A robot maker that sells through system integrators needs a floor-mounted six-axis industrial robot arm carrying a two-component dispensing head. Car and truck body plants want mixed adhesive laid on large panels by a robot that arrives dressed and tested. Today each integrator hangs its own pumps and hoses on a bare arm, and the hoses fail first.

The arm works in three shifts beside conveyors, at 0 to 45 °C, among dust and splashes. Resin must not cure in the lines during a stop. The integrator's fitters must be able to change one hose or cable without opening the arm. Power comes from an existing cabinet with 400 V servo amplifiers.

The maker has machining, gear, sheet-metal, welding and assembly shops. It buys castings, forgings, mouldings, extrusions, heat treatment, coatings, drives and electronics from regular suppliers.

| Need | Target or limit |
|---|---|
| Yearly volume | 2,000 |
| Payload at the flange, head included | 165 kg, centred up to 250 mm ahead of the flange and 200 mm off its axis, held anywhere in reach |
| Reach, base axis to wrist centre | 2,655 mm |
| Turn of the base | all round, no blind sector |
| Turn of the tool, dispenser connected | one whole turn either way |
| Speed, first three joints | at least 100°/s |
| Speed, wrist joints | at least 160°/s |
| Mass, complete | at most 1,300 kg |
| Repeatability | 0.3 mm |
| Protection | IP54 |
| Pressure at the mixing point | 6 bar |
| Tool interface | ISO 9409-1-125 |
| Existing foundation plates | eight M20 anchors, at ±265 and ±195 mm along, ±265 mm across |
| Works cost without cabinet | at most €30,000 |

The designer's answer:

## What the payload asks of each joint

The load's centre lies 215 + 250 = 465 mm from the wrist centre and 200 mm off axis, so 0.51 m from J5. That gives 165 × 9.81 × 0.51 = 820 N m at J4 and J5, and 165 × 9.81 × 0.20 = 320 N m at J6.

The lower arm is 1,075 mm. The forearm runs 1,280 mm ahead of J3 and 225 mm above it, or 1,300 mm in a straight line. With the shoulder 312 mm out and J2 at 76°, reach is 312 + 1,043 + 1,300 = 2,655 mm.

Reaching out, J2 would hold about 9.7 kN m: 4.5 from the payload, the rest from estimated link masses.

## Taking weight off the shoulder

| Option | Result |
|---|---|
| Larger J2 drive | about twice the motor and reducer; loses the common motor size |
| Counterweight at 0.5 m | 5,800 / (9.81 × 0.5) = 1,180 kg; breaks the mass limit |
| Spring balancer | about 105 kg; chosen |

Two nested springs of 78 N/mm together pull a rod hinged 212 mm from J2. They pull 13 kN with the arm upright and 28 kN after 193 mm of stroke, which gives 5.8 kN m forward. J2's worst point moves to about 30° forward, at an estimated 4.9 kN m.

## Where the wrist motors go

Each wrist motor weighs about 10 kg. Three at the wrist would add 30 × 9.81 × 1.3 = 380 N m to J3, which has nothing to spare. They sit at the elbow instead and drive three concentric shafts through the forearm.

The forearm is cast aluminium. Its straight 460 mm, 164 mm across with a 12 mm wall, weighs about 7 kg against 19 in iron. Payload and wrist bend it with 2.7 kN m, or about 13 MPa at the rear of that tube. Over 655 mm between shaft bearings and a 40 K rise, aluminium grows about 0.27 mm more than steel, so the J4 shaft's front bearing slides against a wave spring.

A needle bearing in the J5 shaft's nose steadies the J6 shaft. Its whirl speed, an estimated 3,860 rpm against 2,815 running, is still to be tested.

## Drives

One 30 N m motor serves J1 to J3 and one 10 N m motor serves J4 to J6. Two sizes instead of six help the cost aim. Cycloidal reducers carry the joints on their own main bearings; J5 adds a ball bearing on its far side.

| Axis | Worst need, kN m | Rated / peak, kN m | Speed | Motor rpm |
|---|---|---|---|---|
| J1 | payload inertia 165 × 3.12² = 1,610 kg m²; 4.8 at 3 rad/s², before the arm's own | 3.9 / 9.7 | 130°/s | 3,980 |
| J2 | 4.9 with balancer | 4.95 / 12.4 | 115°/s | 3,990 |
| J3 | 4.2 | 4.1 / 10.2 | 125°/s | 4,000 |
| J4 | 0.82, plus the hand's weight | 0.94 / 2.4 | 180°/s | 3,770 |
| J5 | 0.82, plus the hand's weight | 0.94 / 2.4 | 180°/s | 3,930 |
| J6 | 0.32 | 0.49 / 1.2 | 260°/s | 3,850 |

The motors' limit is 4,000 rpm, which sets the ratios.

## A base that turns all round, and still stops

A fixed 40 mm lug against a 56 mm buffer at 280 mm radius would block about 20°. Instead, a dog under the turret throws a swinging pawl against one of two lugs, so J1 travels ±185°. The pawl is soft plate and bends before the dog does. It is the piece to renew after an overrun.

## Keeping resin fresh and hoses alive

Mixing at the pump would leave over 2 m of hose full of reacting resin. Resin and hardener therefore stay apart up to a block on the tool, where six crossed blades mix them. The dosing valves shut at the chamber wall, so neither leaves a dead leg of resin. Solvent and air flush the chamber. At 6 bar its seal takes 0.6 × π/4 × (32² − 20²) = 294 N, held by a support ring and circlip.

The wrist's centre is full of shafts, so the head's 66 mm conduit runs outside with 2,150 mm between clamps. Clamped fast, one turn would twist it 167° a metre. Scaled from 180° a metre for a 10 mm hose, it bears about 27°. Its tool end therefore turns in a ball-bearing swivel, and only the loose lines inside twist. By the same scale the two 12 mm hoses bear 150° a metre, too little for one turn; ±380° needs 2.6 m between clamps.

The robot's own harness rises through the J1 tube. The dispenser's fluid hoses and its pump and mixer cables stay outside it and plug into three couplers and three unions on a turret bulkhead, so each can be changed alone. Only the valve terminal's control cable and air hose share the robot's harness.

## Pieces, and what their processes ask

| Pieces | Material | Process and its demands |
|---|---|---|
| Base, turret, lower arm, elbow and wrist housings, balancer can, rod eye | ductile iron | sand cast; 1° draft or more, a few millimetres of stock on machined faces, openings for cores |
| Forearm | aluminium A356 | sand cast round one core, ends turned |
| Two wrist covers | aluminium A356 | gravity die cast; everything draws one way |
| Gears | 16MnCr5 | turned, hobbed or milled, case-hardened, bores or seats ground |
| Forearm shafts, cable tube, sleeves, balancer piston, hinge pins, tool flange | C45 | turned; running seats ground |
| Balancer rod, stop pins, dog | 42CrMo4 | turned; rod ground and chromed |
| Stop pawl | S355 | laser-cut, left soft |
| Balancer springs | spring steel | coiled, ends ground, shot-peened |
| Spring guide | acetal | turned from tube |
| Brackets, guards, panel | S235, S355 | laser-cut, bent at a radius of one thickness |
| Equipment rail | 6063-T6 | sawn extrusion |
| Head plates, tool spacer, mixing block, lantern | 6061-T6 | cut, milled or turned |
| Mixer, nozzle | stainless 420, 303 | turned; mixer hardened |
| Gaskets | NBR | laser-cut |
| Encoder board | FR4 | printed circuit board |

At 2,000 a year, sand castings give hollow links without long welding. Spiral bevels and teeth ground after hardening would run quieter, but the cost aim rules them out. The bevels are straight, teeth are finished soft, and shims set the bevel mesh.

Motors, reducers, bearings, seals, pump, valves and conduit clamps are bought.

## Building and servicing

1. Cable tube, pawl and J1 reducer go on the base, then the turret and its motors.
2. The lower arm follows. The balancer is closed under a press, hung in its trunnions and pinned.
3. The elbow is bolted on. The shafts enter the forearm from the rear, each with its bearing, before the forearm joins the elbow.
4. The wrist is built on a bench and slid onto the shaft splines.
5. Harness, rail, pump and head come last.

Zero marks, grease points and the encoder battery are reached from outside.

## Check against the brief

| Target | Verdict |
|---|---|
| 2,000 a year | not shown; hours per robot must be set against the shops' capacity |
| 165 kg anywhere in reach | missed at J3: 4.2 kN m against 4.1 rated at full stretch; peak torque covers moves, not long holds. J3 needs a reducer rated above 4.2 kN m and geared 208 to 1 like J2's, so that its motor too gives 4.95 kN m after losses, at 115°/s. The added weight falls on J2, so the balancer's springs must be worked out again. J4 and J5 have 0.12 kN m left for the hand's weight, still to be summed |
| Reach | met, 2,655 mm |
| Base all round | met, 370° |
| Tool turn | missed: possible only with the wrist straight, J4 + J6 held within ±380°, and the 12 mm hoses then twist too far. The conduit must be longer, and the head shorter unless the buyer needs no whole turn with the wrist bent |
| First three joints | met, 115°/s at the slowest against 100 |
| Wrist joints | met, 180°/s at the slowest against 160 |
| Mass | met on estimate, 1,135 of 1,300 kg |
| Repeatability | to be tested |
| IP54 | missed: the harness fills under half of the cable boot's 44 mm neck, which leads into the base. It needs a seal there, then a test |
| 6 bar | seal support sized; leakage to be tested |
| 0 to 45 °C, three shifts | to be tested, after sums for motor torque at 45 °C and reducer life |
| No resin cured during a stop | to be tested; mixed resin is confined to the block, nozzle and needle, which are flushed |
| One hose or cable changed without opening the arm | met for the lines in the two conduits, though the mixer's cable is fixed to its motor; missed for the robot's own harness, with the valve terminal's cable and air hose in it. Those two must move to the feed conduit, with their own coupler and union on the bulkhead, and the mixer motor needs a socket. Question to the buyer: may the arm be opened to change a motor or encoder cable? |
| Tool flange, anchors | met: M10 on a 125 mm circle; eight 24 mm holes at the plates' spacing |
| 400 V cabinet | met for the six arm motors; missed for pump and mixer, which take 200 V from a dispenser controller. They need 400 V motors, or will the buyer supply that controller? |
| Cost | not costed; to be added up against €30,000; served by two motor sizes, sand castings and soft-finished teeth |

These weak spots stay open:

- J2 has only 1% in hand at its worst angle, and that on estimated link masses. It needs a higher ratio, for which 115°/s leaves room.
- The rigid head can strike the forearm, so the controller must forbid some poses. J5 reaches its ends only with the head turned aside. Those poses must be mapped, or the head shortened.
- At the ends of J4 and J6 the conduit lies round the forearm and rubs. It is a wear part, and its bending margin depends on how it is laid. It needs a guide on the forearm, and its bends worked out.
- The feed conduit bends too tightly at the end of J3's travel for daily work there. The controller must stop J3 short of that end, at an angle to be worked out from the tightest bend its hoses allow.

J3's shorter travel and the other changes asked for above are not in the model that follows yet. They, the tests still to be done and the buyer's answers hold up release.

design.py (build123d, millimetres) builds the pieces and their assembly, and ends with product, the parts list, where each made piece names the folder of its shop programs. Its other words: bodies: what moves as one, the first standing still; joins: how the copies of a body hold; joints: a tree, each at 0 in the pose drawn; loops: pins that close a linkage; couples: gears, screws, belts and cables; followers: pushed along until they touch; springs: their two ends; order: each copy with the way it comes from, and how far; show: about six seconds of the product at work; stands: false if it is held, hung or bolted down; mounted: what a wall, door or bench holds; pushed: stays until it is moved on; yearly: how many are made in a year; spec: the ratings, loads, sizes and flows of such a product; drives: what moves each axis; tools: tool points with their payload; harnesses: wires and cables with their ends, holds and runs, cut to length; tolerances: datums, sizes and fits that matter, by piece. Part 1 of 7:

FILE: design.py
"""Six-axis industrial robot, 165 kg at 2,655 mm, dressed with a two-component dispensing head."""

import math
from collections import namedtuple
from functools import cache

from build123d import *


# Each link has its own frame: x ahead, y to the robot's left, z up.
X, Y, Z = Vector(1, 0, 0), Vector(0, 1, 0), Vector(0, 0, 1)
CENTRE = ((0, 0),)

Motor = namedtuple("Motor", "side flange length brake cap pilot circle screw shaft key end_screw washer angled")
Reducer = namedtuple("Reducer", "flange body hub length near far bore crank input case_screws hub_screws through front rear mark drain", defaults=(None,))
Screws = namedtuple("Screws", "d circle angles")
Gear = namedtuple("Gear", "module teeth start end backlash", defaults=(0.06,))  # off each mate: 0.12 a mesh
Bevel = namedtuple("Bevel", "teeth mate width")
Key = namedtuple("Key", "wide high sunk length")
Spring = namedtuple("Spring", "wire outside coils step preload")  # active coils, and the step of its seat on the piston
# A turned piece: outside and inside are (diameter, z) from the low end up; ground lists the diameters that are ground after hardening; spline and grooves lie outside, splined and recess in the bore.
Round = namedtuple("Round", "outside inside grooves keyseats keyway gear bevel ground spline splined recess", defaults=((), (), (), None, None, None, (), None, None, None))
# Machined features of one side of a piece, in that side's plane; top and bottom are heights over the plane.
Side = namedtuple("Side", "name plane cuts")
Flat = namedtuple("Flat", "name x0 x1 y0 y1 bottom corner", defaults=(0, 0))
Bore = namedtuple("Bore", "name d top bottom cored at lead", defaults=(0, CENTRE, 0))
Spigot = namedtuple("Spigot", "name d outer bottom at top", defaults=(CENTRE, 0))
Recess = namedtuple("Recess", "name d bore top bottom at", defaults=(CENTRE,))
Collar = namedtuple("Collar", "name d outer top bottom")
Slot = namedtuple("Slot", "name d long top bottom at", defaults=(CENTRE,))
Drill = namedtuple("Drill", "name d top bottom at reamed", defaults=(CENTRE, False))
Tap = namedtuple("Tap", "name d top depth at pitch drilled", defaults=(CENTRE, None, None))


def spaced(count, first=0):
    return [first + k * 360 / count for k in range(count)]


def polar(radius, angle):
    return radius * math.cos(math.radians(angle)), radius * math.sin(math.radians(angle))


def spots(screws, x=0, y=0):
    return [(x + u, y + v) for u, v in (polar(screws.circle / 2, angle) for angle in screws.angles)]


def corners(wide, high, x=0, y=0):
    return [(x + u * wide / 2, y + v * high / 2) for u, v in ((1, 1), (-1, 1), (-1, -1), (1, -1))]


# ---- Axes
SHOULDER_X, SHOULDER_Z = 312, 670
ARM_LENGTH = 1075
ELBOW_OFFSET = 225
FOREARM_LENGTH = 1280
FLANGE_X = 215
POSE = {"J1": 0, "J2": 6, "J3": -11, "J4": 0, "J5": -73, "J6": -20}
# The head is longer than the wrist's neck and would strike the forearm: J5 reaches its ends with the head turned to the side, and J6 makes whole turns with the wrist straight.
# The head's conduit has the slack and the swivel for one whole turn round the forearm each way. J4 and J6 share that turn: the controller holds their sum within 380 degrees either way.
LIMITS = {"J1": (-185, 185), "J2": (-60, 76), "J3": (-79, 180), "J4": (-360, 360), "J5": (-125, 125), "J6": (-360, 360)}
HEAD_CLEAR = {"J5": {"J6": -90}, "J6": {"J5": 0}}
OVERRUN = 0.5

# ---- Shop sizes
DRAFT = 1
STOCK = 3  # on machined faces of castings
SKIM = 8  # no stock stands higher over a machined face
LEAD = 0.8  # lead-in of bores and shaft ends
PLAY = 0.06
PRESS, CUP_OVER, BUSH_OVER, SEAL_OVER = 0.1, 0.03, 0.08, 0.25  # interference of the cable tube, and oversize of drawn cups, bushes and lip seals as sold
SEAT, SMALL_SEAT, SLIP = 0.02, 0.012, 0.02  # bearing seats: m5, k5 and M6, and G6 where an outer ring slides
SHIM = 0.5  # DIN 988, nominal: the shim behind each bevel, 0.1 to 0.9, sets its mesh, and a second under its circlip makes the pair up to 1
PITCH = {3: 0.5, 4: 0.7, 5: 0.8, 6: 1, 8: 1.25, 10: 1.5, 12: 1.75, 16: 2, 20: 2.5, 24: 3}
CLEAR = {3: 3.4, 4: 4.5, 5: 5.5, 6: 6.6, 8: 9, 10: 11, 12: 13.5, 16: 17.5, 20: 24}
HEAD = {3: (5.5, 2.5), 4: (7, 3), 5: (8.5, 4), 6: (10, 5), 8: (13, 6), 10: (16, 8), 12: (18, 10), 16: (24, 14), 20: (30, 17)}  # ISO 4762: head, socket
CIRCLIP = {20: (19, 1.2, 4, 2.6, 2), 55: (52, 2, 7.2, 5.4, 2.5)}  # DIN 471: groove, thickness, lug, back, plier hole
BORE_CLIP = {32: (33.7, 1.2, 5.4, 3.2, 2.5), 42: (44.5, 1.75, 5.9, 4.1, 2.5), 62: (65, 2, 7.3, 5.5, 2.5), 90: (93.5, 3, 8.6, 7.6, 3.5)}  # DIN 472, likewise
CORD, CORD_DEEP, CORD_WIDE = 3, 2.4, 4.2  # O-rings and their grooves
GREASE = dict(d=10, pitch=1)  # DIN 71412 nipples and DIN 906 plugs, M10x1
PRESSURE_ANGLE = 20
SPLINE_MODULE, SPLINE_BACKLASH = 0.8, 0.04  # involute splines, flank-centred; the broach's flanks are chords
MARK_D, MARK_DEEP = 3, 4  # zero marks: a notch in each reducer's case meets one in the next link
BEVEL_MODULE, BEVEL_BACKLASH, BEVEL_RUN_OUT = 4, 0.2, 0.17
POCKET_R, CORNER_R, WINDOW_R = 11, 6, 2
BASE_EYE, LINK_EYE = (20, 32, 44), (12, 22, 34)  # eyebolts DIN 580 of 1,200 and 340 kg: thread, its depth, seat

# ---- Motors and reducers, their h7 spigots in H7 pilots
MAIN_MOTOR = Motor(174, 20, 197, 36, 36, 114.3, 200, 12, 35, Key(10, 8, 5, 40), 12, (44, 4), False)
WRIST_MOTOR = Motor(130, 16, 125, 35, 45, 110, 145, 8, 24, Key(8, 7, 4, 36), 8, (28, 3), True)
MOTOR_SHAFT, MOTOR_PILOT, MOTOR_KEY_Z, MOTOR_RING_Z, CAP_SIDE = 55, 7, 31, 3.1, 108
J1_GEAR = Reducer(490, 390, 340, 135, 17, 100, 96, 125, 142, Screws(16, 455, [a for a in spaced(24, 7.5) if 30 < a < 330 and a not in (172.5, 247.5, 292.5)]),
                  Screws(16, 290, [post + k for post in spaced(3, 60) for k in (-22.5, -7.5, 7.5, 22.5)]), True, None, (140, 16), 270, -50)
J2_GEAR = Reducer(370, 320, 280, 140, 25, 55, 60, 82, 56, Screws(12, 345, spaced(24, 7.5)), Screws(16, 220, spaced(18, 10)), False, None, None, 90)
J3_GEAR = Reducer(305, 260, 225, 110, 28, 65, 60, 72, 56, Screws(10, 284, spaced(16, 11.25)), Screws(16, 180, spaced(16, 11.25)), False, None, None, 270)
J4_GEAR = Reducer(240, 196, 172, 100, 20, 55, 44, 60, 70, Screws(10, 218, spaced(16, 11.25)), Screws(8, 150, [a for a in spaced(32) if a % 90 != 45]), False, (76, 9), (72, 6), 270)
J5_GEAR = Reducer(236, 196, 172, 88, 36, 52, 36, 48, 44, Screws(10, 216, spaced(12, 15)),
                  Screws(10, 144, [post + k for post in spaced(3, 60) for k in (-18, 0, 18)]), True, (42, 12), (42, 32), 90, -44)
J6_GEAR = Reducer(200, 160, 136, 52, 4, 22, 36, 38, 44, Screws(8, 180, spaced(8, 22.5)), Screws(8, 100, spaced(12, 15)), False, (42, 16), (42, 21), 270, -15.5)
DRAIN_ANGLE = 270
J5_HOLDING, J5_HOLDING_SUNK, J5_DOWELS, J6_DOWEL = Screws(8, 216, [60, 120, 240, 300]), 9, Screws(10, 216, [0, 180]), Screws(8, 100, [90])
DIAMOND_LONG, DIAMOND_OVER, DIAMOND_PLAY, DIAMOND_LAND = 25, 0.02, 0.05, 0.2  # diamond pins: length, p6 shank over its H7 hole, head under it, lands as a share of the diameter
B6004, B6007, B6011, B6804, B6813, B6822, HK2016 = (20, 42, 12), (35, 62, 14), (55, 90, 18), (20, 32, 7), (65, 85, 10), (110, 140, 16), (20, 26, 16)  # bore, outside, width
J1_SEAL, J5_SEAL, FOREARM_SEAL, NOSE_SEAL, CARRIER_SEAL = (90, 115, 12), (65, 85, 8), (60, 80, 8), (40, 47, 4), (40, 52, 7)
SMALL_SHIM, LARGE_SHIM = (20.1, 28, SHIM), (55.1, 68, SHIM)
WAVE_SPRING, WAVE_ROOM = (82, 89, 0.8, 3.2), 3  # bore, outside, sheet, height as it presses
SHORT_B = 6  # width
SHORT_H = 6  # height
SHORT_L = 20  # length over the round ends
SHORT_CHAMFER = 0.3  # chamfer of the long edges
SHORT_KEY, LONG_KEY, LOW_KEY = Key(SHORT_B, SHORT_H, 3.5, SHORT_L), Key(6, 6, 3.5, 36), Key(6, 4, 2.5, 20)  # DIN 6885, the low form on hollow shafts

# ---- Base
FOOT, FOOT_HIGH, BASE_TOP, BASE_DECK = 620, 35, 220, 170
BASE_CONE, PEDESTAL = 500, 380
ANCHORS = corners(530, 530) + corners(390, 530)
PANEL_X, PANEL_Z, PANEL_WIDE, PANEL_HIGH, PANEL_THICK = -430, 100, 410, 184, 5
PANEL_SCREWS = [(u, v) for u in (-192, -96, 0, 96, 192) for v in (-80, 80)] + [(-192, 0), (192, 0)]
PANEL_WINDOW = (-180, 180), (-70, 68), 12
BASE_EYES, BASE_EYE_Z = corners(220, 556), 48  # four eyebolts lift the whole robot, folded
BOND_SPOT, BOND_SUNK = (62, 56), 34  # the base's earth boss, behind the panel
J1_FACE = BASE_TOP - 5
TUBE_D, TUBE_BORE, TUBE_Z = 90, 80, (190, 440)
BOOT_GRIP, BOOT_HIGH, BOOT_WALL, BOOT_SQUEEZE, BOOT_NECK = 12, 50, 3, 0.5, 44  # the harness fills under half of the neck, and turns freely in it

# ---- J1 stop: a dog in a urethane sleeve under the turret throws a pawl on the base against one of two lugs, and so passes 180 degrees each way.
DOG_R, DOG_D, DOG_BEAD, DOG_Z, DOG_SUNK = 280, 60, (41.5, 3), 203, 70
PAWL_X, PAWL_LIFT, PAWL_LONG, PAWL_R, PAWL_NOSE_R, PAWL_THICK = -405, 0.9, 198, 32, 8, 20
PAWL_Z = BASE_TOP - PAWL_THICK - PAWL_LIFT
PAWL_POST, PAWL_PLAY, PAWL_SCREW, PAWL_WASHER = 40, 0.4, (16, 25), (50, 3)
PAWL_LUG = [(12, 0, 4), (56, 0, 10), (92, 38, 8), (92, 73, 8), (45, 73, 8)]  # along the pawl's flank, and away from it

# ---- Turret
TURRET_Z, TURRET_SEAT, TURRET_TOP, TURRET_D, DOME_D = J1_FACE + J1_GEAR.far, 350, 425, 510, 416
CHAMBER_TOP = 385
J1_CENTRE = Gear(3, 76, 352, 380)
J1_PINION = Gear(3, 24, 43, 74)
J1_MOTOR_Y = -J1_CENTRE.module * (J1_CENTRE.teeth + J1_PINION.teeth) / 2
J2_FACE = 130
CHEEK_Y, CHEEK_R = (-37, J2_FACE - J2_GEAR.far), 198
CHEEK_STEPS, CHEEK_STEP_SPAN, CHEEK_STEP_DRAFT = [(168, 0), (148, -25)], (-35, 150), 8  # toward the motor: radius and y of each floor, from the front over the top
CHEEK_PAD_ANGLE, CHEEK_PAD_WIDE, CHEEK_PAD_R = 46, 76, 214
# The cheek's foot is a closed box, as it takes J1's torque in bending and twist; its core rests in a window of each side wall and in the dog's socket
CHEEK_HOLLOW = [(106, 430, 10), (204, 430, 20), (204, 376, 10), (232, 376, 8), (244, 392, 8), (276, 392, 10), (358, 470, 10), (240, 476, 100), (128, 572, 10)]
CHEEK_WALL, CHEEK_WINDOW, DOG_CORE = 24, (160, 478), DOG_D - 10
J2_LUG_ANGLE, J2_LUG_WIDE, J2_STOP_R = 29, 60, 222
BUMPER_D, BUMPER_HIGH, STOP_D, STOP_SUNK, STOP_HEAD, STOP_SEAT = 56, 32, 40, 50, (46, 38), 25  # the pin's deep socket takes the blow, its screw only keeps it in
TRUNNION_X, TRUNNION_Z, BALANCER_Y = -380, 640, 185
EAR_R, EAR_GAP, EAR_OUT, EAR_DECK, EAR_ROUND = 58, 260, 182, (346, 396), 26
CROWN_EYE, DECK_EYES = (SHOULDER_X, 30), [(-330, BALANCER_Y + k) for k in (-60, 60)]

# ---- Lower arm
ARM_PARTING, ARM_EDGE, ARM_WALL = 242, 16, 14
ARM_FOOT_R, ARM_HEAD_R = 166, 142
ARM_DEPTHS = [(134, 400), (106, 800)]  # half depth, height
ARM_INNER = [(119, -200), (119, 300), (181, 690), (185, 1250)]  # y, height
ARM_OUTER = [(262, -200), (262, 40), (348, 185), (350, 320), (326, 680), (320, 1250)]
FOOT_Y, FOOT_SEAT, FOOT_CUP = 122, 180, 262
J3_FACE, HEAD_Y, HEAD_SEAT, HEAD_CUP = 250, 242, 295, 218
CLEVIS_X, CLEVIS_Z, CLEVIS_GAP, CLEVIS_Y = -212, -9, 54, 268  # in line with the trunnions when the arm is upright
J3_STOP_R = 200
ARM_WINDOWS = (330, 720)
ARM_EYE_Y, ARM_EYE_Z = 272, ARM_LENGTH + ARM_HEAD_R + 1
# Pads for the harness: height, face, distance of the two screws
ARM_PADS = {"clamp": (905, 326, 92), "upper bridge": (752, 336, 130), "cover top": (660, 346, 80), "cover foot": (450, 346, 80), "lower bridge top": (290, 356, 130), "lower bridge foot": (180, 356, 130)}

# ---- Elbow housing
ELBOW_PARTING, ELBOW_R, ELBOW_FLANGE_R, ELBOW_WALL = 135, 146, 160, 16
J3_MOTOR_Y, ELBOW_SEAT = -20, J3_FACE - J3_GEAR.far
CASE_X, CASE_Y, CASE_Z = (100, 225), (-160, 146), (84, 372)
CASE_FLOOR = 122
ROOT_PILOT, ROOT_SCREWS, ROOT_DOWEL = 215, Screws(12, 250, spaced(12)), Screws(10, 250, [195])
# Wrist drives: direction of the motor from the forearm's axis (0 is left, 90 up), gear on the shaft, teeth of the pinion
WRIST_DRIVES = {"J4": (180, Gear(2, 64, 172, 188), 26), "J5": (48, Gear(2, 58, 150, 166), 32), "J6": (-48, Gear(2, 52, 128, 144), 38)}
WRIST_CENTRES = 90
RAIL_X, RAIL_WIDE, RAIL_HIGH, RAIL_Y = 175, 90, 45, (-280, 475)
RAIL_SCREWS = corners(45, 64)
GUARD_X, GUARD_THICK, GUARD_SCREWS, GUARD_SADDLE, SADDLE_FEET = 92, 4, [(113, -40), (113, 20)], (-180, 0), [(-42, 0), (42, 0)]
SADDLE_BRACKET_SPOT, SADDLE_BRACKET_SCREWS, SADDLE_REACH = (226, 190), [(-36, -30), (-36, 30)], 80
FEED_X, FEED_Z, FEED_REACH, FEED_TILT, FEED_SEAT, FEED_SCREWS = 168, 254, 92, 40, 36, [(-26, -20), (-26, 20)]  # the feed conduit's bracket
J3_WALL, J3_LUG_WIDE = 8, 22  # the wall that closes the J3 grease chamber toward the wrist motors; degrees of each stop lug
ELBOW_SPARES, SPARE_BOSS, PORT_BOSS = [(176, -352), (116, -280)], 24, 28
J3_DRAIN_Y, J3_DRAIN_UP, DRUM_PAD, DRUM_PAD_ANGLE = 60, 20, (32, 8), 72  # pads on the drum: width and height
# Ribs on the gear case's left side, each from (x, z) to (x, z); the last but one ties the front lug to the case
ELBOW_RIBS = [((215, 252), (215, 356)), ((215, 316), (150, 316)), ((116, 280), (116, 215)), ((215, 122), (148, 122)), ((215, 128), (215, 92)), ((215, 92), (192, 56)), ((176, 316), (176, 352))]
ELBOW_RIB_WIDE, ELBOW_RIB_HIGH, ELBOW_BOSS_Y = 12, 12, 161
LUG_THREADS = [(0, 0), (-11, 0), (11, 0), (0, -21), (0, 21)]

# ---- Forearm
ROOT_R, ROOT_THICK, FOREARM_R, TIP_R, FOREARM_WALL = 143, 25, 82, 120, 12
J4_FACE = 1025
TIP_X = J4_FACE - J4_GEAR.far
FOREARM_SHAPE = [(254, 109), (290, 99), (365, 93), (400, FOREARM_R), (860, FOREARM_R), (905, 100), (933, TIP_R)]  # x, radius
FOREARM_PADS, FOREARM_PAD_Z, FOREARM_EYE = (665, 780), 92, (310, 109)
ROOT_BEARING, TIP_BEARING, J5_BEARING, STEADY_X = 224, 897, 186, 984
# Lip seals keep the forearm dry at both ends, and close the J4 reducer's grease room on the J5 shaft: in the J4 shaft's nose, and in the carrier
ROOT_SEAL_X, TIP_SEAL_X, J4_NOSE_X, CARRIER_SEAL_X, FOREARM_THROAT = 251, 885, 950, 1004, 72
WASHERS = {10: (10.5, 20, 2), 12: (13, 24, 2.5)}  # ISO 7089, under heads that bear on aluminium
ROOT_RING, ROOT_RING_IN, J4_PORTS, J4_PORT_Z = ROOT_PILOT - 2 * CORD_DEEP, 4.3, [(926, 45), (926, -45)], 90

# ---- Wrist body, about the wrist centre
WRIST_FACE = J4_FACE - FOREARM_LENGTH
WRIST_FLANGE_R, WRIST_FLANGE_X = 98, -233
NECK_SHAPE = [(-228, 63), (-190, 60), (-110, 54), (-85, 48), (-20, 48)]  # x, radius
BARREL_R, BARREL_Y, FLARE_R = 66, 72, 92
J5_FACE = -70
WRIST_DOWEL = Screws(10, 150, [45])
NECK_BEARING, SUPPORT_Y = -118, 52
J5_PINION, J5_WHEEL, MITRE = Bevel(18, 26, 12), Bevel(26, 18, 12), Bevel(14, 14, 10)

# ---- Tilting housing, x toward the flange
CROSS_GEARS = Gear(2.5, 47, 101, 115), Gear(2.5, 43, 101, 115)
CROSS_X = CROSS_GEARS[0].module * (CROSS_GEARS[0].teeth + CROSS_GEARS[1].teeth) / 2
J6_FACE = 200
NOSE_X = J6_FACE - J6_GEAR.far
CRANK_ROOM_D, CRANK_ROOM_X, CRANK_ROOM_STOCK = 112, 149, 2
OVAL_FLANK = [(56, 17, 60), (138, 23, 40)]  # rounds that taper the case toward the flange: x, z, radius
OVAL_R, OVAL_END, OVAL_Y, OVAL_FLOOR, OVAL_COVER = 79, 28, (75, 112), 88, 16
OVAL_SCREWS = [(x, side * z) for x, z in ((-65, 30), (22, 68), (74, 64), (157, 49)) for side in (1, -1)]
OVAL_PLUGS = [(-24, -18), (124, -18)]
RING_Y = (J5_FACE - J5_GEAR.near, -78)
SLEEVE_D, SLEEVE_Y, SLEEVE_FLANGE, SLEEVE_SCREWS = 65, (36, 94), 90, Screws(5, 78, spaced(4, 45))
SLEEVE_RING, SLEEVE_RING_Y = SLEEVE_D - 2 * CORD_DEEP, 81
GASKET, GASKET_FITTED = 1, 0.8
COVER_Y = OVAL_Y[1] + GASKET_FITTED
ROUND_COVER_RIM, ROUND_COVER_HIGH = 24, 50
# ISO 9409-1-125: 160 across, M10 and two 10 H7 dowel holes on a circle of 125, recess 80 H7
FLANGE_D, FLANGE_RECESS = 160, 80
FLANGE_THREADS, FLANGE_DOWELS = Screws(10, 125, [a for a in spaced(12) if a % 180]), Screws(10, 125, [0, 180])

# ---- Balancer, z from its trunnions toward the arm: 78 N/mm, 13 kN with the arm upright and 28 kN at full stretch
CAN_R, CAN_BORE, CAN_Z, CAN_SEAT, CAN_BOSS = 110, 200, (-330, 397), 377, 127
LID_D, LID_THICK, LID_SCREWS = 234, 12, Screws(6, 217, spaced(6))
JACK = dict(d=16, pitch=1.5)  # the lid's thread holds the breather, or a jack screw that pushes the rod out to pin or unpin it
CAN_BORED, BAND_THICK, BAND_Z, EYE_LOCK = -82, 2.5, (-18.5, -3.5), -62
PISTON_Z, PISTON_THICK, ROD_D, ROD_THREAD = -280, 22, 40, 24
EYE_R, EYE_WIDE, EYE_REACH = 40, 50, 80
# The outer spring is wound right-handed and runs in the can, the inner left-handed on a guide tube; both have closed, ground ends, and are shot-peened
SPRINGS = {"Outer spring": Spring(24, 196, 14, 0, 175), "Inner spring": Spring(18, 138, 20, 12, 140)}
OUTER_SPRING, INNER_SPRING = SPRINGS.values()
GUIDE_D, GUIDE_BORE, GUIDE_SEAT, GUIDE_Z, GUIDE_SPIGOT, NOSE_SPIGOT = 100, 80, 84, (INNER_SPRING.step, 412), 52, 14
GUIDE_PIN, GUIDE_PIN_Z = (8, 20), 34
VENTS = Screws(10, 62, spaced(4, 45))  # the air of the springs' room passes through the piston, inside the guide tube
PIN_FLANGE, PIN_SCREWS = (90, 10), Screws(8, 70, spaced(4, 45))
TRUNNION_SEAT, TRUNNION_BUSH, ROD_BUSH = 45, (35, 39, 20), (40, 44, 20)

# ---- Connector panel, seen from behind
SOCKET_SPOTS, SOCKET_CUT, SOCKET_SCREWS = [(-152, 0), (-92, 0)], (36, 113), corners(32, 130)  # heavy-duty housing, size 24 B
BATTERY_SPOT, BATTERY_CUT, BATTERY_SCREWS, BATTERY_LID_SCREWS = (120, 0), 84, corners(40, 98), [(-48, 0), (48, 0)]
D_CELL, CELL_SPOTS = (33, 61), corners(38, 38)  # IEC R20
AIR_SPOT, AIR_HOLE, EARTH_SPOT, TIE_BAR_SCREWS = (42, -52), 16.5, (-42, -54), [(-14, -54), (14, -54)]
BOARD, BOARD_SPOT, BOARD_SCREWS, BOARD_LIFT = (120, 80, 1.6), (-5, 20), corners(110, 70), 10
BOARD_PLUGS = {"J1": (-34, 24), "J2": (0, 24), "J3": (34, 24), "J4": (-34, 0), "J5": (0, 0), "J6": (34, 0), "J7": (31, -22), "J8": (-38, -24)}
ENCODER_NETS = ["+5V", "GND", "VBAT", "REQ{}", "XREQ{}", "SCREEN"]
SIGNAL_NETS = ["+5V", "+5V", *[f"REQ{k}" for k in range(1, 7)], "GND", "GND", *[f"XREQ{k}" for k in range(1, 7)]]

# ---- Dress: conduit clamps, pump and mixing head (about the wrist centre, z up)
CONDUIT_D, CLAMP_HIGH, CLAMP_HALF, CLAMP_SCREWS = 66, 55, 20, [(-16, 0), (16, 0)]
HEAD_CONDUIT_LONG = 2150  # between its clamps
# The clamp on the head is a swivel: a sleeve grips the conduit's end and turns in it, on a ball race in each of its two sunk collars (diameter, width)
SWIVEL_D, SWIVEL_COLLAR, SWIVEL_PLAY = 73, (79, 4), 0.3
BRIDGE_Y, LOWER_CLAMP = 396, 45
MAST_SCREWS, MAST_X, MAST_TOP = [(-115, -16), (-115, 16)], -24, 955
SHELF_X, SHELF_Z, SHELF_SCREWS, SHELF_CLAMP = -170, 388, [(-170, 250), (-170, 340)], 520
BUNDLE_R, TRUNK_R, TIE_HOLES, SHELF_TIE, BRIDGE_TIE = 13, 15, (-10, 10), 392, -64
SLEEVE_DS, TAIL_D = (33, 52, 47), 31  # padded sleeves: of the harness on the arm, round J3 and under the gear case, and of the feed lines behind their conduit
LINER_BORE, LINER_D, LINER_LONG, LINER_FITTED = 46, 52, 64, 51.6  # each steel saddle squeezes a slit rubber sleeve, whose flared collars cover its edges
# The dispenser's lines part at a bulkhead on the shelf. Couplers and unions: thread, across flats, bore, nut's height
BULKHEAD_X, BULKHEAD_THICK, COUPLER, UNION, BULKHEAD_PITCH, BULKHEAD_REACH = -230, 5, (25, 30, 0, 3.5), (18, 24, 6, 6), 1.5, 22
COUPLER_SPOTS, UNION_SPOTS = ([(y, z) for y in (-38, 38, 0)] for z in (86, 46))
RAIL_PLATE_Y, RAIL_PLATE_SCREWS, SLOT_CLIPS, RAIL_BLOCK_Y = (-230, -130), [(-205, 0), (-155, 0)], [(-30, 0), (165, 0)], 265
PUMP_Y, PUMP_Z, PUMP_SCREWS = 182, 523, corners(45, 84)
TRAY_Y, TRAY_SCREWS, TRAY_HOLES = (190, 440), [(-22.5, 270), (-22.5, 400)], (295, 360)
RAIL_CLAMP, RAIL_CLAMP_HIGH, RAIL_CLAMP_TILT = (22.5, -165), 80, 20
VALVE_BRACKET_SCREWS, VALVE_Z, VALVE_SCREWS = corners(45, 24, 0, -246), 52, corners(60, 26)
TERMINAL_Y, TERMINAL_WIDE, TERMINAL_BASE, TERMINAL_END, VALVE_PITCH, VALVE_COUNT = (-122, 30), 90, 30, 16, 20, 6
VALVE_ROWS = [TERMINAL_Y[0] + TERMINAL_END + (k + 0.5) * VALVE_PITCH for k in range(VALVE_COUNT)]
VALVE_HIGH, VALVE_STACKS = 34, [0, 0, 20, 20, 40, 40]  # the upper valves stand on throttle and regulator plates
BOX_SPOT, BOX_SIDE, BOX_HIGH, BOX_LID, BOX_SCREWS = (-88, -110), 80, 92, 16, [(-22.5, -128), (-22.5, -92)]
BOX_SOCKETS = corners(34, 34, *BOX_SPOT)
SPACER_HIGH, ADAPTER_THICK, UPRIGHT_X, UPRIGHT_THICK = 35, 15, 232, 12
SPACER_STEPS, ADAPTER_R = [(148, 14), (106, 25), (94, SPACER_HIGH)], 72  # diameter, end
TOOL_SCREWS, SPACER_SCREWS = Screws(10, 125, spaced(6, 30)), Screws(10, 72, spaced(6, 30))
ADAPTER_Z = -FLANGE_X - SPACER_HIGH - ADAPTER_THICK
ADAPTER_SCREWS = [(y, ADAPTER_Z + ADAPTER_THICK / 2) for y in (-48, -16, 16, 48)]
ADAPTER_DOWELS, SPACER_DOWELS = [(y, ADAPTER_Z + ADAPTER_THICK / 2) for y in (-32, 32)], Screws(8, SPACER_SCREWS.circle, [60, 240])
MIXER_X, BLOCK_FRONT, BLOCK_HALF, BLOCK_Z = 288, 320, 31, (-570, -400)
BLOCK_SCREWS, BAR_SCREWS, HEAD_CLAMP_Z = corners(30, 24, 0, -436), [(-44, -325), (44, -325)], 15
LANTERN_HIGH, LANTERN_PILOT, LANTERN_WAIST, MIXER_D, MIXER_SEAL = 58, 40, 46, 22, (20, 32, 7)
# Resin, hardener and the flush of solvent and air all enter just under the seal and pass six crossed blades.
# A support ring and a circlip take the seal's 300 N at 6 bar. Each dosing valve's nose fills its port and shuts at the chamber's wall
SUPPORT_RING, DOSING_NOSE = (22.1, 31.9, 2), (6, 3)
CHAMBER_D, CHAMBER_Z, PORT_Z, WEEP_Z, MIXER_BEARING_Z = 21, -490, -496, -476.5, -466
MIXER_CLIP_Z = CHAMBER_Z + MIXER_SEAL[2] + SUPPORT_RING[2]
# The chamber's pressure lifts the mixer. A circlip carries that thrust into its bearing, and the lantern's sleeve backs the outer ring; the mixer's hub stands clear of the motor shaft's shoulder
LANTERN_SLEEVE_D, LANTERN_SLEEVE_BORE, LANTERN_NOSE, MIXER_HUB_Z = 36, 29, (31.8, 3), 6  # the nose enters the bearing's seat: diameter, length
BLADE_D, BLADE_THICK, BLADE_LONG, BLADES = 19, 6, 12, 6
NOZZLE_RING, PORT_RING = 24, 7  # bores of the block's O-rings
MIXER_SCREWS, NOZZLE_SCREWS = Screws(5, 70, spaced(4, 45)), Screws(4, 48, spaced(4, 45))
DOSING_Z, DOSING_SCREWS, FLUSH_Z, FLUSH_SCREWS = -530, [(-14, 98), (14, 98), (-21, 20), (21, 20)], -528, corners(28, 56)
# A dosing valve's sections: height, half width, inner and outer face. Its two cylinders lean up and out from the block
DOSING_SECTIONS, DOSING_SEAT = [(-36, 20, 16, 40), (-14, 28, 0, 48), (60, 28, 0, 48), (118, 22, 0, 28)], 26
DOSING_CANT, DOSING_ROOTS, DOSING_CYLINDER, DOSING_TOP_PORTS = 14, [(-13, 26), (41, 26)], 56, [(11, 19), (-11, 19)]
FLUSH_HALF, FLUSH_THICK, FLUSH_OUTLET = 21, 23, -15
PILOT_SPOTS, THROTTLE_SPOT, THROTTLE_SCREWS, THROTTLE_THICK = [(105, -325), (-105, -325)], (86, -404), [(-14, 0), (0, 0)], 20
STRAP_SPOTS, STRAP_TURN, STRAP_LOOP, STRAP_WIDE, STRAP_HIGH = [(30, -112), (60, -206)], 12, (60, 16), 24, 22  # the loop's inside, and its middle over the plate


# ---- Features that many pieces share
def facing(point, way, across=None):
    """The plane through point that looks along way."""
    return Plane(origin=point, z_dir=way, x_dir=across or (Y if abs(Vector(way).X) > 0.9 else X))


def disc(d, start, end, at=CENTRE, plane=Plane.XY, mode=Mode.ADD):
    with Locations(*[plane.location * Pos(x, y, (start + end) / 2) for x, y in at]):
        Cylinder(d / 2, abs(end - start), mode=mode)


def hole(d, start, end, at=CENTRE, plane=Plane.XY):
    disc(d, start, end, at, plane, Mode.SUBTRACT)


def block(xs, ys, zs, plane=Plane.XY, mode=Mode.ADD):
    with Locations(plane.location * Pos(sum(xs) / 2, sum(ys) / 2, sum(zs) / 2)):
        Box(*(abs(b - a) for a, b in (xs, ys, zs)), mode=mode)


def outline(points, plane=Plane.XY):
    """A sketch through the points; a third number rounds that corner."""
    with BuildSketch(plane) as sketch:
        with BuildLine():
            Polyline(*[p[:2] for p in points], close=True)
        make_face()
        for p in points:
            if len(p) > 2:
                fillet(sketch.vertices().sort_by_distance(p[:2])[0], p[2])
    return sketch.sketch


def oblong(xs, ys, radius, plane=Plane.XY):
    return outline([(xs[0], ys[0], radius), (xs[1], ys[0], radius), (xs[1], ys[1], radius), (xs[0], ys[1], radius)], plane)


def belted(circles, plane=Plane.XY):
    """The outline of a belt round circles (x, y, radius), given anticlockwise."""
    spans = []
    for (x0, y0, r0), (x1, y1, r1) in zip(circles, circles[1:] + circles[:1]):
        angle = math.degrees(math.atan2(y1 - y0, x1 - x0) - math.acos((r0 - r1) / math.hypot(x1 - x0, y1 - y0)))
        spans.append((Vector(x0, y0) + polar(r0, angle), Vector(x1, y1) + polar(r1, angle)))
    with BuildSketch(plane) as sketch:
        with BuildLine():
            for (a, b), (c, _) in zip(spans, spans[1:] + spans[:1]):
                Line(a, b)
                TangentArc(b, c, tangent=b - a)
        make_face()
    return sketch.sketch


def spun(points, plane=Plane.XY):
    """A solid of revolution about the plane's normal, from points (radius, height, corner radius if any)."""
    with BuildPart() as solid:
        revolve(outline(points, Plane(plane.origin, plane.x_dir, -plane.y_dir)), Axis(plane.origin, plane.z_dir))
    return solid.part


def plug(points, plane=Plane.XY):
    """The same, solid to the axis."""
    return spun([(0, points[0][1]), *points, (0, points[-1][1])], plane)


def drawn(sketch, pull, below, above, edge=0, draft=DRAFT):
    """A sketch on the parting, drawn with draft to both sides, its far edges rounded."""
    face = sketch.face()
    halves = []
    for way, length in ((-pull, below), (pull, above)):
        if length:
            with BuildPart() as half:
                extrude(face if face.normal_at().dot(way) > 0 else -face, length, taper=draft)
                if edge:
                    fillet(half.faces().sort_by(Axis((0, 0, 0), way))[-1].edges(), min(edge, length - 1))
            halves.append(half.part)
    return halves[0] + halves[1:] if halves[1:] else halves[0]


def ridged(way, start, end, pull, reach):
    """The room between two end faces square to way, which lean in with draft from the parting; they lie at start and end where they reach furthest."""
    lean = reach * math.tan(math.radians(DRAFT))
    points = [(start + lean, -2 * reach), (end - lean, -2 * reach), (end + lean, 0), (end - lean, 2 * reach), (start + lean, 2 * reach), (start - lean, 0)]
    with BuildPart() as room:
        extrude(outline(points, Plane((0, 0, 0), way, way.cross(pull))), 1500, both=True)
    return room.part


def tap_sizes(tap):
    """Pitch, core diameter and drilled depth of a tapped hole."""
    pitch = tap.pitch or PITCH[tap.d]
    return pitch, tap.d - pitch, tap.drilled or tap.depth + 2 * pitch


def machine(sides):
    """Cuts the faces, seats and holes of each side."""
    for _, plane, cuts in sides:
        for cut in cuts:
            if isinstance(cut, Flat):
                extrude(oblong((cut.x0, cut.x1), (cut.y0, cut.y1), cut.corner or 1, plane.offset(cut.bottom)), SKIM, dir=plane.z_dir, mode=Mode.SUBTRACT)
                continue
            if isinstance(cut, Slot):
                for x, y in cut.at:
                    extrude(belted([(x, y + k * cut.long / 2, cut.d / 2) for k in (-1, 1)], plane.offset(cut.bottom)), cut.top - cut.bottom, dir=plane.z_dir, mode=Mode.SUBTRACT)
                continue
            r = cut.d / 2
            if isinstance(cut, Spigot):
                cutter = spun([(r - LEAD - 1, cut.top + 1), (r, cut.top - LEAD), (r, cut.bottom), (cut.outer / 2, cut.bottom), (cut.outer / 2, cut.top + 1)])
                add([plane.location * Pos(x, y) * cutter for x, y in cut.at], mode=Mode.SUBTRACT)
                continue
            if isinstance(cut, Collar):
                add(spun([(r, cut.top), (r, cut.bottom), (cut.outer / 2, cut.bottom), (cut.outer / 2, cut.top)], plane), mode=Mode.SUBTRACT)
                continue
            if isinstance(cut, Tap):
                _, core, drilled = tap_sizes(cut)
                shape = [(r, cut.top), (r, cut.top - cut.depth), (core / 2, cut.top - cut.depth), (core / 2, cut.top - drilled)]
            elif isinstance(cut, Bore) and cut.lead:
                shape = [(r + cut.lead, cut.top), (r, cut.top - cut.lead), (r, cut.bottom)]
            else:
                shape = [(r, cut.top), (r, cut.bottom)]
            cutter = plug(shape)
            with Locations(*[plane.location * Pos(x, y) for x, y in cut.at]):
                add(cutter, mode=Mode.SUBTRACT)


def tapped(name, screws, depth, top=0, x=0, y=0):
    return Tap(name, screws.d, top, depth, spots(screws, x, y))


def cleared(name, screws, top, bottom):
    return Drill(name, CLEAR[screws.d], top, bottom, spots(screws))


def seated(name, screws, top, bottom):
    return Bore(name, HEAD[screws.d][0] + 2, top, bottom, at=spots(screws))


def zero_mark(x, y, top=0):
    return Bore("zero mark", MARK_D, top, top - MARK_DEEP, at=[(x, y)])


def clip_recess(d, face, way=1):
    """The groove of a bore circlip that lies against this face."""
    floor, thick, *_ = BORE_CLIP[d]
    return Recess("circlip groove", floor, d, *sorted((face, face + way * (thick + (0.1 if thick < 2 else 0.15))), reverse=True))


def eye_thread(top, at):
    """For a DIN 580 eyebolt, which is taken out after lifting."""
    return Tap("lifting thread", LINK_EYE[0], top, LINK_EYE[1], at)


def motor_screws(motor):
    return Screws(motor.screw, motor.circle, spaced(4, 45))


# ---- Base
DOG_AT_STOP = Vector(polar(DOG_R, -LIMITS["J1"][1] - OVERRUN)) - Vector(PAWL_X, 0)
PAWL_TAPER = math.degrees(math.asin((PAWL_R - PAWL_NOSE_R) / PAWL_LONG))
PAWL_SWING = math.degrees(math.atan2(DOG_AT_STOP.Y, DOG_AT_STOP.X) + math.asin((BUMPER_D / 2 + PAWL_R) / DOG_AT_STOP.length)) - PAWL_TAPER
BASE_SIDES = [
    Side("underside", facing((0, 0, 0), -Z), [Flat("mounting face", PANEL_X - 10, FOOT / 2 + 2, -FOOT / 2 - 2, FOOT / 2 + 2), Drill("anchor holes", CLEAR[20], 0, -FOOT_HIGH - 5, ANCHORS)]),
    Side("top", facing((0, 0, BASE_TOP), Z), [
        Flat("pedestal", -PEDESTAL / 2 - 2, PEDESTAL / 2 + 2, -PEDESTAL / 2 - 2, PEDESTAL / 2 + 2),
        Bore("carrier pilot", J1_GEAR.hub, 0, J1_FACE - BASE_TOP, TUBE_BORE, lead=LEAD),
        Bore("cable tube seat", TUBE_D - PRESS, J1_FACE - BASE_TOP, TUBE_Z[0] - BASE_TOP, TUBE_BORE, lead=LEAD),
        Bore("anchor seats", 40, FOOT_HIGH + 6 - BASE_TOP, FOOT_HIGH - BASE_TOP, CLEAR[20], ANCHORS),
        Bore("eyebolt seats", BASE_EYE[2] + 12, BASE_EYE_Z + STOCK + 1 - BASE_TOP, BASE_EYE_Z - BASE_TOP, at=BASE_EYES), Tap("lifting threads", BASE_EYE[0], BASE_EYE_Z - BASE_TOP, BASE_EYE[1], BASE_EYES),
        Bore("pawl post's top", 2 * PAWL_R, STOCK + 1, 0, at=[(PAWL_X, 0)]), Spigot("pawl post", PAWL_POST, 2 * PAWL_R, PAWL_Z - BASE_TOP, [(PAWL_X, 0)]),
        Tap("pawl thread", PAWL_SCREW[0], 0, 26, [(PAWL_X, 0)]), zero_mark(0, PEDESTAL / 2 - 1),
        tapped("carrier threads", J1_GEAR.hub_screws, 25, J1_FACE - BASE_TOP)]),
    Side("rear", facing((PANEL_X, 0, PANEL_Z), -X, -Y), [Flat("panel face", -225, 225, -PANEL_Z - 2, 105), Tap("panel threads", 6, 0, 12, PANEL_SCREWS),
                                                         Bore("earth seat", 20, STOCK + 1 - BOND_SUNK, -BOND_SUNK, at=[BOND_SPOT]), Tap("earth thread", 6, -BOND_SUNK, 12, [BOND_SPOT])])]


@cache
def base_body():
    parting = Plane.XY.offset(-STOCK)
    with BuildPart() as body:
        add(plug([(BASE_CONE / 2 + 1, -STOCK), (BASE_CONE / 2, FOOT_HIGH - 10), (PEDESTAL / 2 + 1, BASE_TOP - 8), (PEDESTAL / 2, BASE_TOP + STOCK)]))
        add(drawn(oblong((PANEL_X - 5.5, -60), (-PANEL_WIDE / 2 - 12, PANEL_WIDE / 2 + 12), 10, parting), Z, 0, PANEL_Z + PANEL_HIGH / 2 + 8, 6))
        add(drawn(oblong((-FOOT / 2, FOOT / 2), (-FOOT / 2, FOOT / 2), 45, parting), Z, 0, FOOT_HIGH + 2 * STOCK, 6))
        roof = Plane((PAWL_X, 0, PAWL_Z - 8))
        add(plug([(PAWL_POST / 2 + 5, 0), (PAWL_POST / 2 + 4, BASE_TOP + STOCK - roof.origin.Z)], roof))
        lug = add(drawn(outline([(x, PAWL_R + y, r) for x, y, r in PAWL_LUG], roof.rotated((0, 0, PAWL_SWING - PAWL_TAPER))), Z, 0, 7 + PAWL_THICK, 2))
        mirror(lug, Plane.XZ)
        for x, y in BASE_EYES:
            add(plug([(BASE_EYE[2] / 2 + 3, FOOT_HIGH - 2), (BASE_EYE[2] / 2 + 1, BASE_EYE_Z + STOCK)], Plane((x, y, 0))))
        for angle in (-36, 0, 36):  # ribs
            with BuildSketch(Plane.XY.offset(FOOT_HIGH).rotated((0, 0, angle))), Locations((245, 0)):
                RectangleRounded(110, 26, 10)
            with BuildSketch(Plane.XY.offset(BASE_DECK + 15).rotated((0, 0, angle))), Locations((180, 0)):
                RectangleRounded(24, 18, 7)
            loft()
    return body.part


@cache
def base_cores():
    with BuildPart() as core:
        add(plug([(BASE_CONE / 2 - 20, -30), (BASE_CONE / 2 - 18, -STOCK), (BASE_CONE / 2 - 19, FOOT_HIGH - 10), (PEDESTAL / 2 - 4, BASE_DECK, 15),
                  (TUBE_BORE / 2, BASE_DECK, 12), (TUBE_BORE / 2, BASE_TOP), (TUBE_BORE / 2 - 3, BASE_TOP + 30)]))
        add(drawn(oblong((PANEL_X + 22, -80), (-PANEL_WIDE / 2 + 8, PANEL_WIDE / 2 - 8), 15, Plane.XY.offset(-STOCK)), Z, 25, BASE_DECK + 10, 8))
        extrude(oblong(*PANEL_WINDOW, BASE_SIDES[2].plane), 30, both=True)
        face, side = PANEL_X + BOND_SUNK - 2, -BOND_SPOT[0]
        add(drawn(oblong((face, face + 26), (side - 11, side + 11), 3, Plane.XY.offset(BASE_DECK + 10)), Z, BASE_DECK + 21 - PANEL_Z - BOND_SPOT[1], 0), mode=Mode.SUBTRACT)  # earth boss
        add(drawn(oblong((PANEL_X - 50, PANEL_X - 2), (-190, 190), 10, Plane.XY.offset(-STOCK)), Z, 0, BASE_DECK + 10))
    return [core.part]


def make_base():
    with BuildPart() as base:
        add(base_body())
        add(base_cores(), mode=Mode.SUBTRACT)
        machine(BASE_SIDES)
    return base.part


PAWL_SHAPE = [(0, 0, PAWL_R), (PAWL_LONG, 0, PAWL_NOSE_R)]


def make_stop_pawl():
    with BuildPart() as pawl:
        extrude(belted(PAWL_SHAPE), PAWL_THICK, dir=Z)
        hole(PAWL_POST + PAWL_PLAY, 0, PAWL_THICK)
    return pawl.part


# ---- Turret
J1_DEEP = J1_GEAR.case_screws._replace(angles=[127.5, 142.5, 157.5, 262.5, 277.5])
J1_OPEN = J1_GEAR.case_screws._replace(angles=[a for a in J1_GEAR.case_screws.angles if a not in J1_DEEP.angles])
J1_PORTS, J2_PORTS = [(-60, 105), (20, 115)], [(-130, 0), (0, -130)]
J2_POCKET = J2_GEAR.far - J2_GEAR.length - 3
J2_STOP_GAP = math.degrees(math.asin((J2_LUG_WIDE + BUMPER_D) / 2 / J2_STOP_R)) + OVERRUN
J2_LUGS = [J2_LUG_ANGLE, J2_LUG_ANGLE + LIMITS["J2"][1] - LIMITS["J2"][0] + 2 * J2_STOP_GAP]


def trunnion_cuts(x, y, top):
    return [Bore("trunnion seat", PIN_FLANGE[0] + 4, top + 6, top, TRUNNION_SEAT - 7, [(x, y)]),
            Bore("trunnion bore", TRUNNION_SEAT, top, top - EAR_OUT + EAR_GAP / 2 - 1, TRUNNION_SEAT - 7, [(x, y)], LEAD), tapped("trunnion threads", PIN_SCREWS, 18, top, x, y)]

TURRET_SIDES = [
    Side("underside", facing((0, 0, TURRET_Z), -Z), [
        Flat("reducer face", -TURRET_D / 2 - 2, DOG_R + DOG_D, -TURRET_D / 2 - 2, TURRET_D / 2 + 2),
        Bore("reducer pilot", J1_GEAR.body, 0, -12, J1_GEAR.body - 12, lead=LEAD), Bore("dog socket", DOG_D, 0, -DOG_SUNK, DOG_CORE, [(DOG_R, 0)], LEAD),
        Bore("bearing land", B6822[1] + 10, TURRET_Z - CHAMBER_TOP + STOCK + 1, TURRET_Z - CHAMBER_TOP, TUBE_D + 10),
        Bore("centre gear bearing", B6822[1] + SLIP, TURRET_Z - CHAMBER_TOP, TURRET_Z - J1_CENTRE.end - B6822[2], TUBE_D + 10, lead=LEAD),
        Bore("bearing relief", B6822[1] - 10, TURRET_Z - J1_CENTRE.end - B6822[2], TURRET_Z - J1_CENTRE.end - B6822[2] - 3, TUBE_D + 10),
        Drill("case screw holes", CLEAR[16], 0, TURRET_Z - TURRET_SEAT - 1, [(x, -y) for x, y in spots(J1_GEAR.case_screws)])]),
    Side("top", facing((0, 0, TURRET_TOP), Z), [
        Bore("motor seat", 232, SKIM, 0, 96, [(0, J1_MOTOR_Y)]), Bore("seal land", J1_SEAL[1] + 15, SKIM, 0, TUBE_D + 10),
        Bore("motor pilot", MAIN_MOTOR.pilot, 0, -8, 96, [(0, J1_MOTOR_Y)], LEAD), Bore("seal seat", J1_SEAL[1], 0, -J1_SEAL[2], TUBE_D + 10, lead=LEAD),
        seated("case screw seats", J1_OPEN, TURRET_SEAT - TURRET_TOP + 12, TURRET_SEAT - TURRET_TOP), seated("case screw wells", J1_DEEP, SKIM, TURRET_SEAT - TURRET_TOP),
        Bore("mast seat", 110, SKIM, 0, at=[(MAST_SCREWS[0][0], 0)]), Tap("mast threads", 8, 0, 16, MAST_SCREWS),
        Flat("shelf seat", SHELF_X - 45, SHELF_X + 62, 215, 395, SHELF_Z - TURRET_TOP, POCKET_R), Tap("shelf threads", 8, SHELF_Z - TURRET_TOP, 16, SHELF_SCREWS),
        Bore("grease seats", 20, SKIM, 0, at=J1_PORTS), tapped("motor threads", motor_screws(MAIN_MOTOR), 24, y=J1_MOTOR_Y), Tap("grease ports", top=0, depth=10, at=J1_PORTS, drilled=45, **GREASE)]),
    Side("arm side", facing((SHOULDER_X, CHEEK_Y[1], SHOULDER_Z), Y), [
        Bore("reducer face", J2_GEAR.flange + 8, 4, 0, J2_GEAR.body - 10), Bore("reducer pilot", J2_GEAR.body, 0, -60, J2_GEAR.body - 10, lead=LEAD),
        tapped("case threads", J2_GEAR.case_screws, 24), *trunnion_cuts(TRUNNION_X - SHOULDER_X, SHOULDER_Z - TRUNNION_Z, BALANCER_Y + EAR_OUT - CHEEK_Y[1])]),
    Side("motor side", facing((SHOULDER_X, CHEEK_Y[0], SHOULDER_Z), -Y), [
        Bore("motor seat", 290, 4, 0, 104), Bore("motor pilot", MAIN_MOTOR.pilot, 0, -8, 104, lead=LEAD), tapped("motor threads", motor_screws(MAIN_MOTOR), 16.5)._replace(drilled=19),
        Tap("grease ports", top=0, depth=10, at=J2_PORTS, drilled=28, **GREASE), *trunnion_cuts(TRUNNION_X - SHOULDER_X, TRUNNION_Z - SHOULDER_Z, CHEEK_Y[0] - BALANCER_Y + EAR_OUT)]),
    Side("crown", facing((0, 0, SHOULDER_Z), Z), [Bore("eyebolt seat", LINK_EYE[2], CHEEK_R - 2 + SKIM, CHEEK_R - 2, at=[CROWN_EYE]), eye_thread(CHEEK_R - 2, [CROWN_EYE])])]
TURRET_DECK = Side("deck", facing((0, 0, EAR_DECK[1] + 2), Z), [eye_thread(0, DECK_EYES)])


@cache
def turret_body():
    side, top = Plane.XZ, TURRET_TOP + 2
    with BuildPart() as cheek:
        add(drawn(belted([(115, 400, 44), (225, 372, 44), (SHOULDER_X, SHOULDER_Z, CHEEK_R)], side), Y, STOCK - CHEEK_Y[0], CHEEK_Y[1] + STOCK))
        fillet(cheek.faces().sort_by(Axis.Y)[0].edges(), 38)
        fillet(cheek.faces().sort_by(Axis.Y)[-1].edges(), 6)
        first, last = CHEEK_STEP_SPAN
        for radius, floor in CHEEK_STEPS:
            with BuildSketch(TURRET_SIDES[3].plane.offset(STOCK + 1), mode=Mode.PRIVATE) as step:
                with BuildLine():
                    inner, outer = (CenterArc((0, 0), radius, first, last - first), CenterArc((0, 0), CHEEK_R + 40, first, last - first))
                    Line(inner @ 0, outer @ 0)
                    Line(inner @ 1, outer @ 1)
                make_face()
            add(drawn(step.sketch, Y, 0, floor - CHEEK_Y[0] + STOCK + 1, draft=CHEEK_STEP_DRAFT), mode=Mode.SUBTRACT)
    with BuildPart() as body:
        add(plug([(TURRET_D / 2, TURRET_Z - 10), (TURRET_D / 2, TURRET_SEAT + STOCK, 5), (DOME_D / 2, TURRET_SEAT + STOCK + 6, 6), (DOME_D / 2 - 6, top - 22, 40), (DOME_D / 2 - 34, top + 6)]))
        add(drawn(oblong((-98, 98), (TURRET_Z + 12, top + 20), 14, side), Y, 98 - J1_MOTOR_Y, 0, 10))  # motor boss
        add(ridged(Z, TURRET_Z - 1.3, top, Y, TURRET_D / 2), mode=Mode.INTERSECT)
        add(cheek.part)
        half, root, tip = J2_LUG_WIDE / 2, J2_GEAR.flange / 2 + 5, J2_STOP_R + 14
        for angle in J2_LUGS:
            lug = Plane((SHOULDER_X, 0, SHOULDER_Z), X.rotate(Axis.Y, angle), -Y)
            add(drawn(outline([(-half, root), (half, root), (half, tip, 8), (-half, tip, 8)], lug), Y, 0, FOOT_Y - 6, 4))
        pad = Plane((SHOULDER_X, 0, SHOULDER_Z), X.rotate(Axis.Y, CHEEK_PAD_ANGLE), -Y)
        add(drawn(oblong((-CHEEK_PAD_WIDE / 2, CHEEK_PAD_WIDE / 2), (root - 2, CHEEK_PAD_R), 6, pad), Y, 0, CHEEK_Y[1] - 4, 3))
        add(drawn(oblong((DOG_R - 65, DOG_R + 50), (TURRET_Z - 4, TURRET_Z + DOG_SUNK + 14), 10, side), Y, 52, 52, 8))  # boss of the J1 dog
        ear = [(-120, EAR_DECK[0], 10), (-120, EAR_DECK[1], 10), (-265, EAR_DECK[1], 50), (TRUNNION_X + EAR_R - 8, TRUNNION_Z + EAR_R, EAR_R - 5), (TRUNNION_X - EAR_R, TRUNNION_Z + EAR_R, EAR_R - 5), (TRUNNION_X - EAR_R + 15, EAR_DECK[0], 70)]
        add(drawn(outline(ear, side), Y, 2, BALANCER_Y + EAR_OUT + STOCK, 3))
    return body.part


@cache
def turret_cores():
    with BuildPart() as chamber:
        add(plug([(J1_GEAR.body / 2 - 6, TURRET_Z - 40), (J1_GEAR.body / 2 - 6, 356, 10), (135, CHAMBER_TOP - STOCK, 10), (TUBE_D / 2 + 5, CHAMBER_TOP - STOCK), (TUBE_D / 2 + 5, TURRET_TOP + 40)]))
        disc(96, TURRET_SEAT - 4, TURRET_TOP + 40, [(0, J1_MOTOR_Y)])
        add(drawn(oblong((-58, 58), (TURRET_TOP + 2, TURRET_TOP + 45), 3, Plane.XZ), Y, 56 - J1_MOTOR_Y, 0))
        add(ridged(Z, TURRET_Z - 30, TURRET_TOP + 30, Y, TURRET_D / 2), mode=Mode.INTERSECT)
    r = J2_GEAR.body / 2 - 4
    pocket = plug([(r - 2, 30), (r, 0), (r - 1, J2_POCKET, 8), (53, J2_POCKET), (53, CHEEK_Y[0] - CHEEK_Y[1]), (51, CHEEK_Y[0] - CHEEK_Y[1] - 30)], TURRET_SIDES[2].plane)
    with BuildPart() as fork:
        flanks = []
        for way in (1, -1):
            inside, outside = BALANCER_Y + way * EAR_GAP / 2, BALANCER_Y + way * EAR_OUT
            crest = TRUNNION_Z + EAR_R + 1 - inside * math.tan(math.radians(DRAFT))
            flanks += [(inside, EAR_DECK[1] + 2, 35), (inside, crest, EAR_ROUND), (outside, crest), (outside, 800)][::way]
        extrude(outline(flanks, Plane.YZ.offset(-215)), 260, dir=-X)
        add(turret_body(), mode=Mode.INTERSECT)
        r = TRUNNION_SEAT / 2 - STOCK
        add(plug([(r - 2, -EAR_OUT - 40), (r, -EAR_OUT), (r, EAR_OUT), (r - 2, EAR_OUT + 40)], facing((TRUNNION_X, BALANCER_Y, TRUNNION_Z), Y)))
    with BuildPart() as box:
        right, left = CHEEK_Y[0] - STOCK, CHEEK_Y[1] + STOCK
        extrude(outline(CHEEK_HOLLOW, Plane.XZ.offset(-right - CHEEK_WALL)), left - right - 2 * CHEEK_WALL, dir=Y)
        fillet(box.edges().filter_by(Axis.Y, reverse=True), 6)
        add(plug([(20, right - 30), (22, right), (22, left), (20, left + 30)], facing((CHEEK_WINDOW[0], 0, CHEEK_WINDOW[1]), Y)))
        add(plug([(DOG_CORE / 2, TURRET_Z - 60), (DOG_CORE / 2, TURRET_Z + DOG_SUNK - STOCK), (DOG_CORE / 2 - 8, TURRET_Z + DOG_SUNK + 14)], Plane((DOG_R, 0, 0))))
        add(ridged(Z, TURRET_Z - 40, SHOULDER_Z, Y, left + 30), mode=Mode.INTERSECT)
    return [chamber.part, pocket, fork.part, box.part]


def make_turret():
    with BuildPart() as turret:
        add(turret_body())
        add(turret_cores(), mode=Mode.SUBTRACT)
        machine([*TURRET_SIDES, TURRET_DECK])
    return turret.part


# ---- Lower arm
J2_BUMPER = polar(J2_STOP_R, 90 - J2_LUG_ANGLE + LIMITS["J2"][0] - J2_STOP_GAP)
J3_BUMPER, J3_BUMPER_Y = (0, ARM_LENGTH - J3_STOP_R), 186


def pad_spots(name):
    height, _, apart = ARM_PADS[name]
    return [(-apart / 2, -height), (apart / 2, -height)]
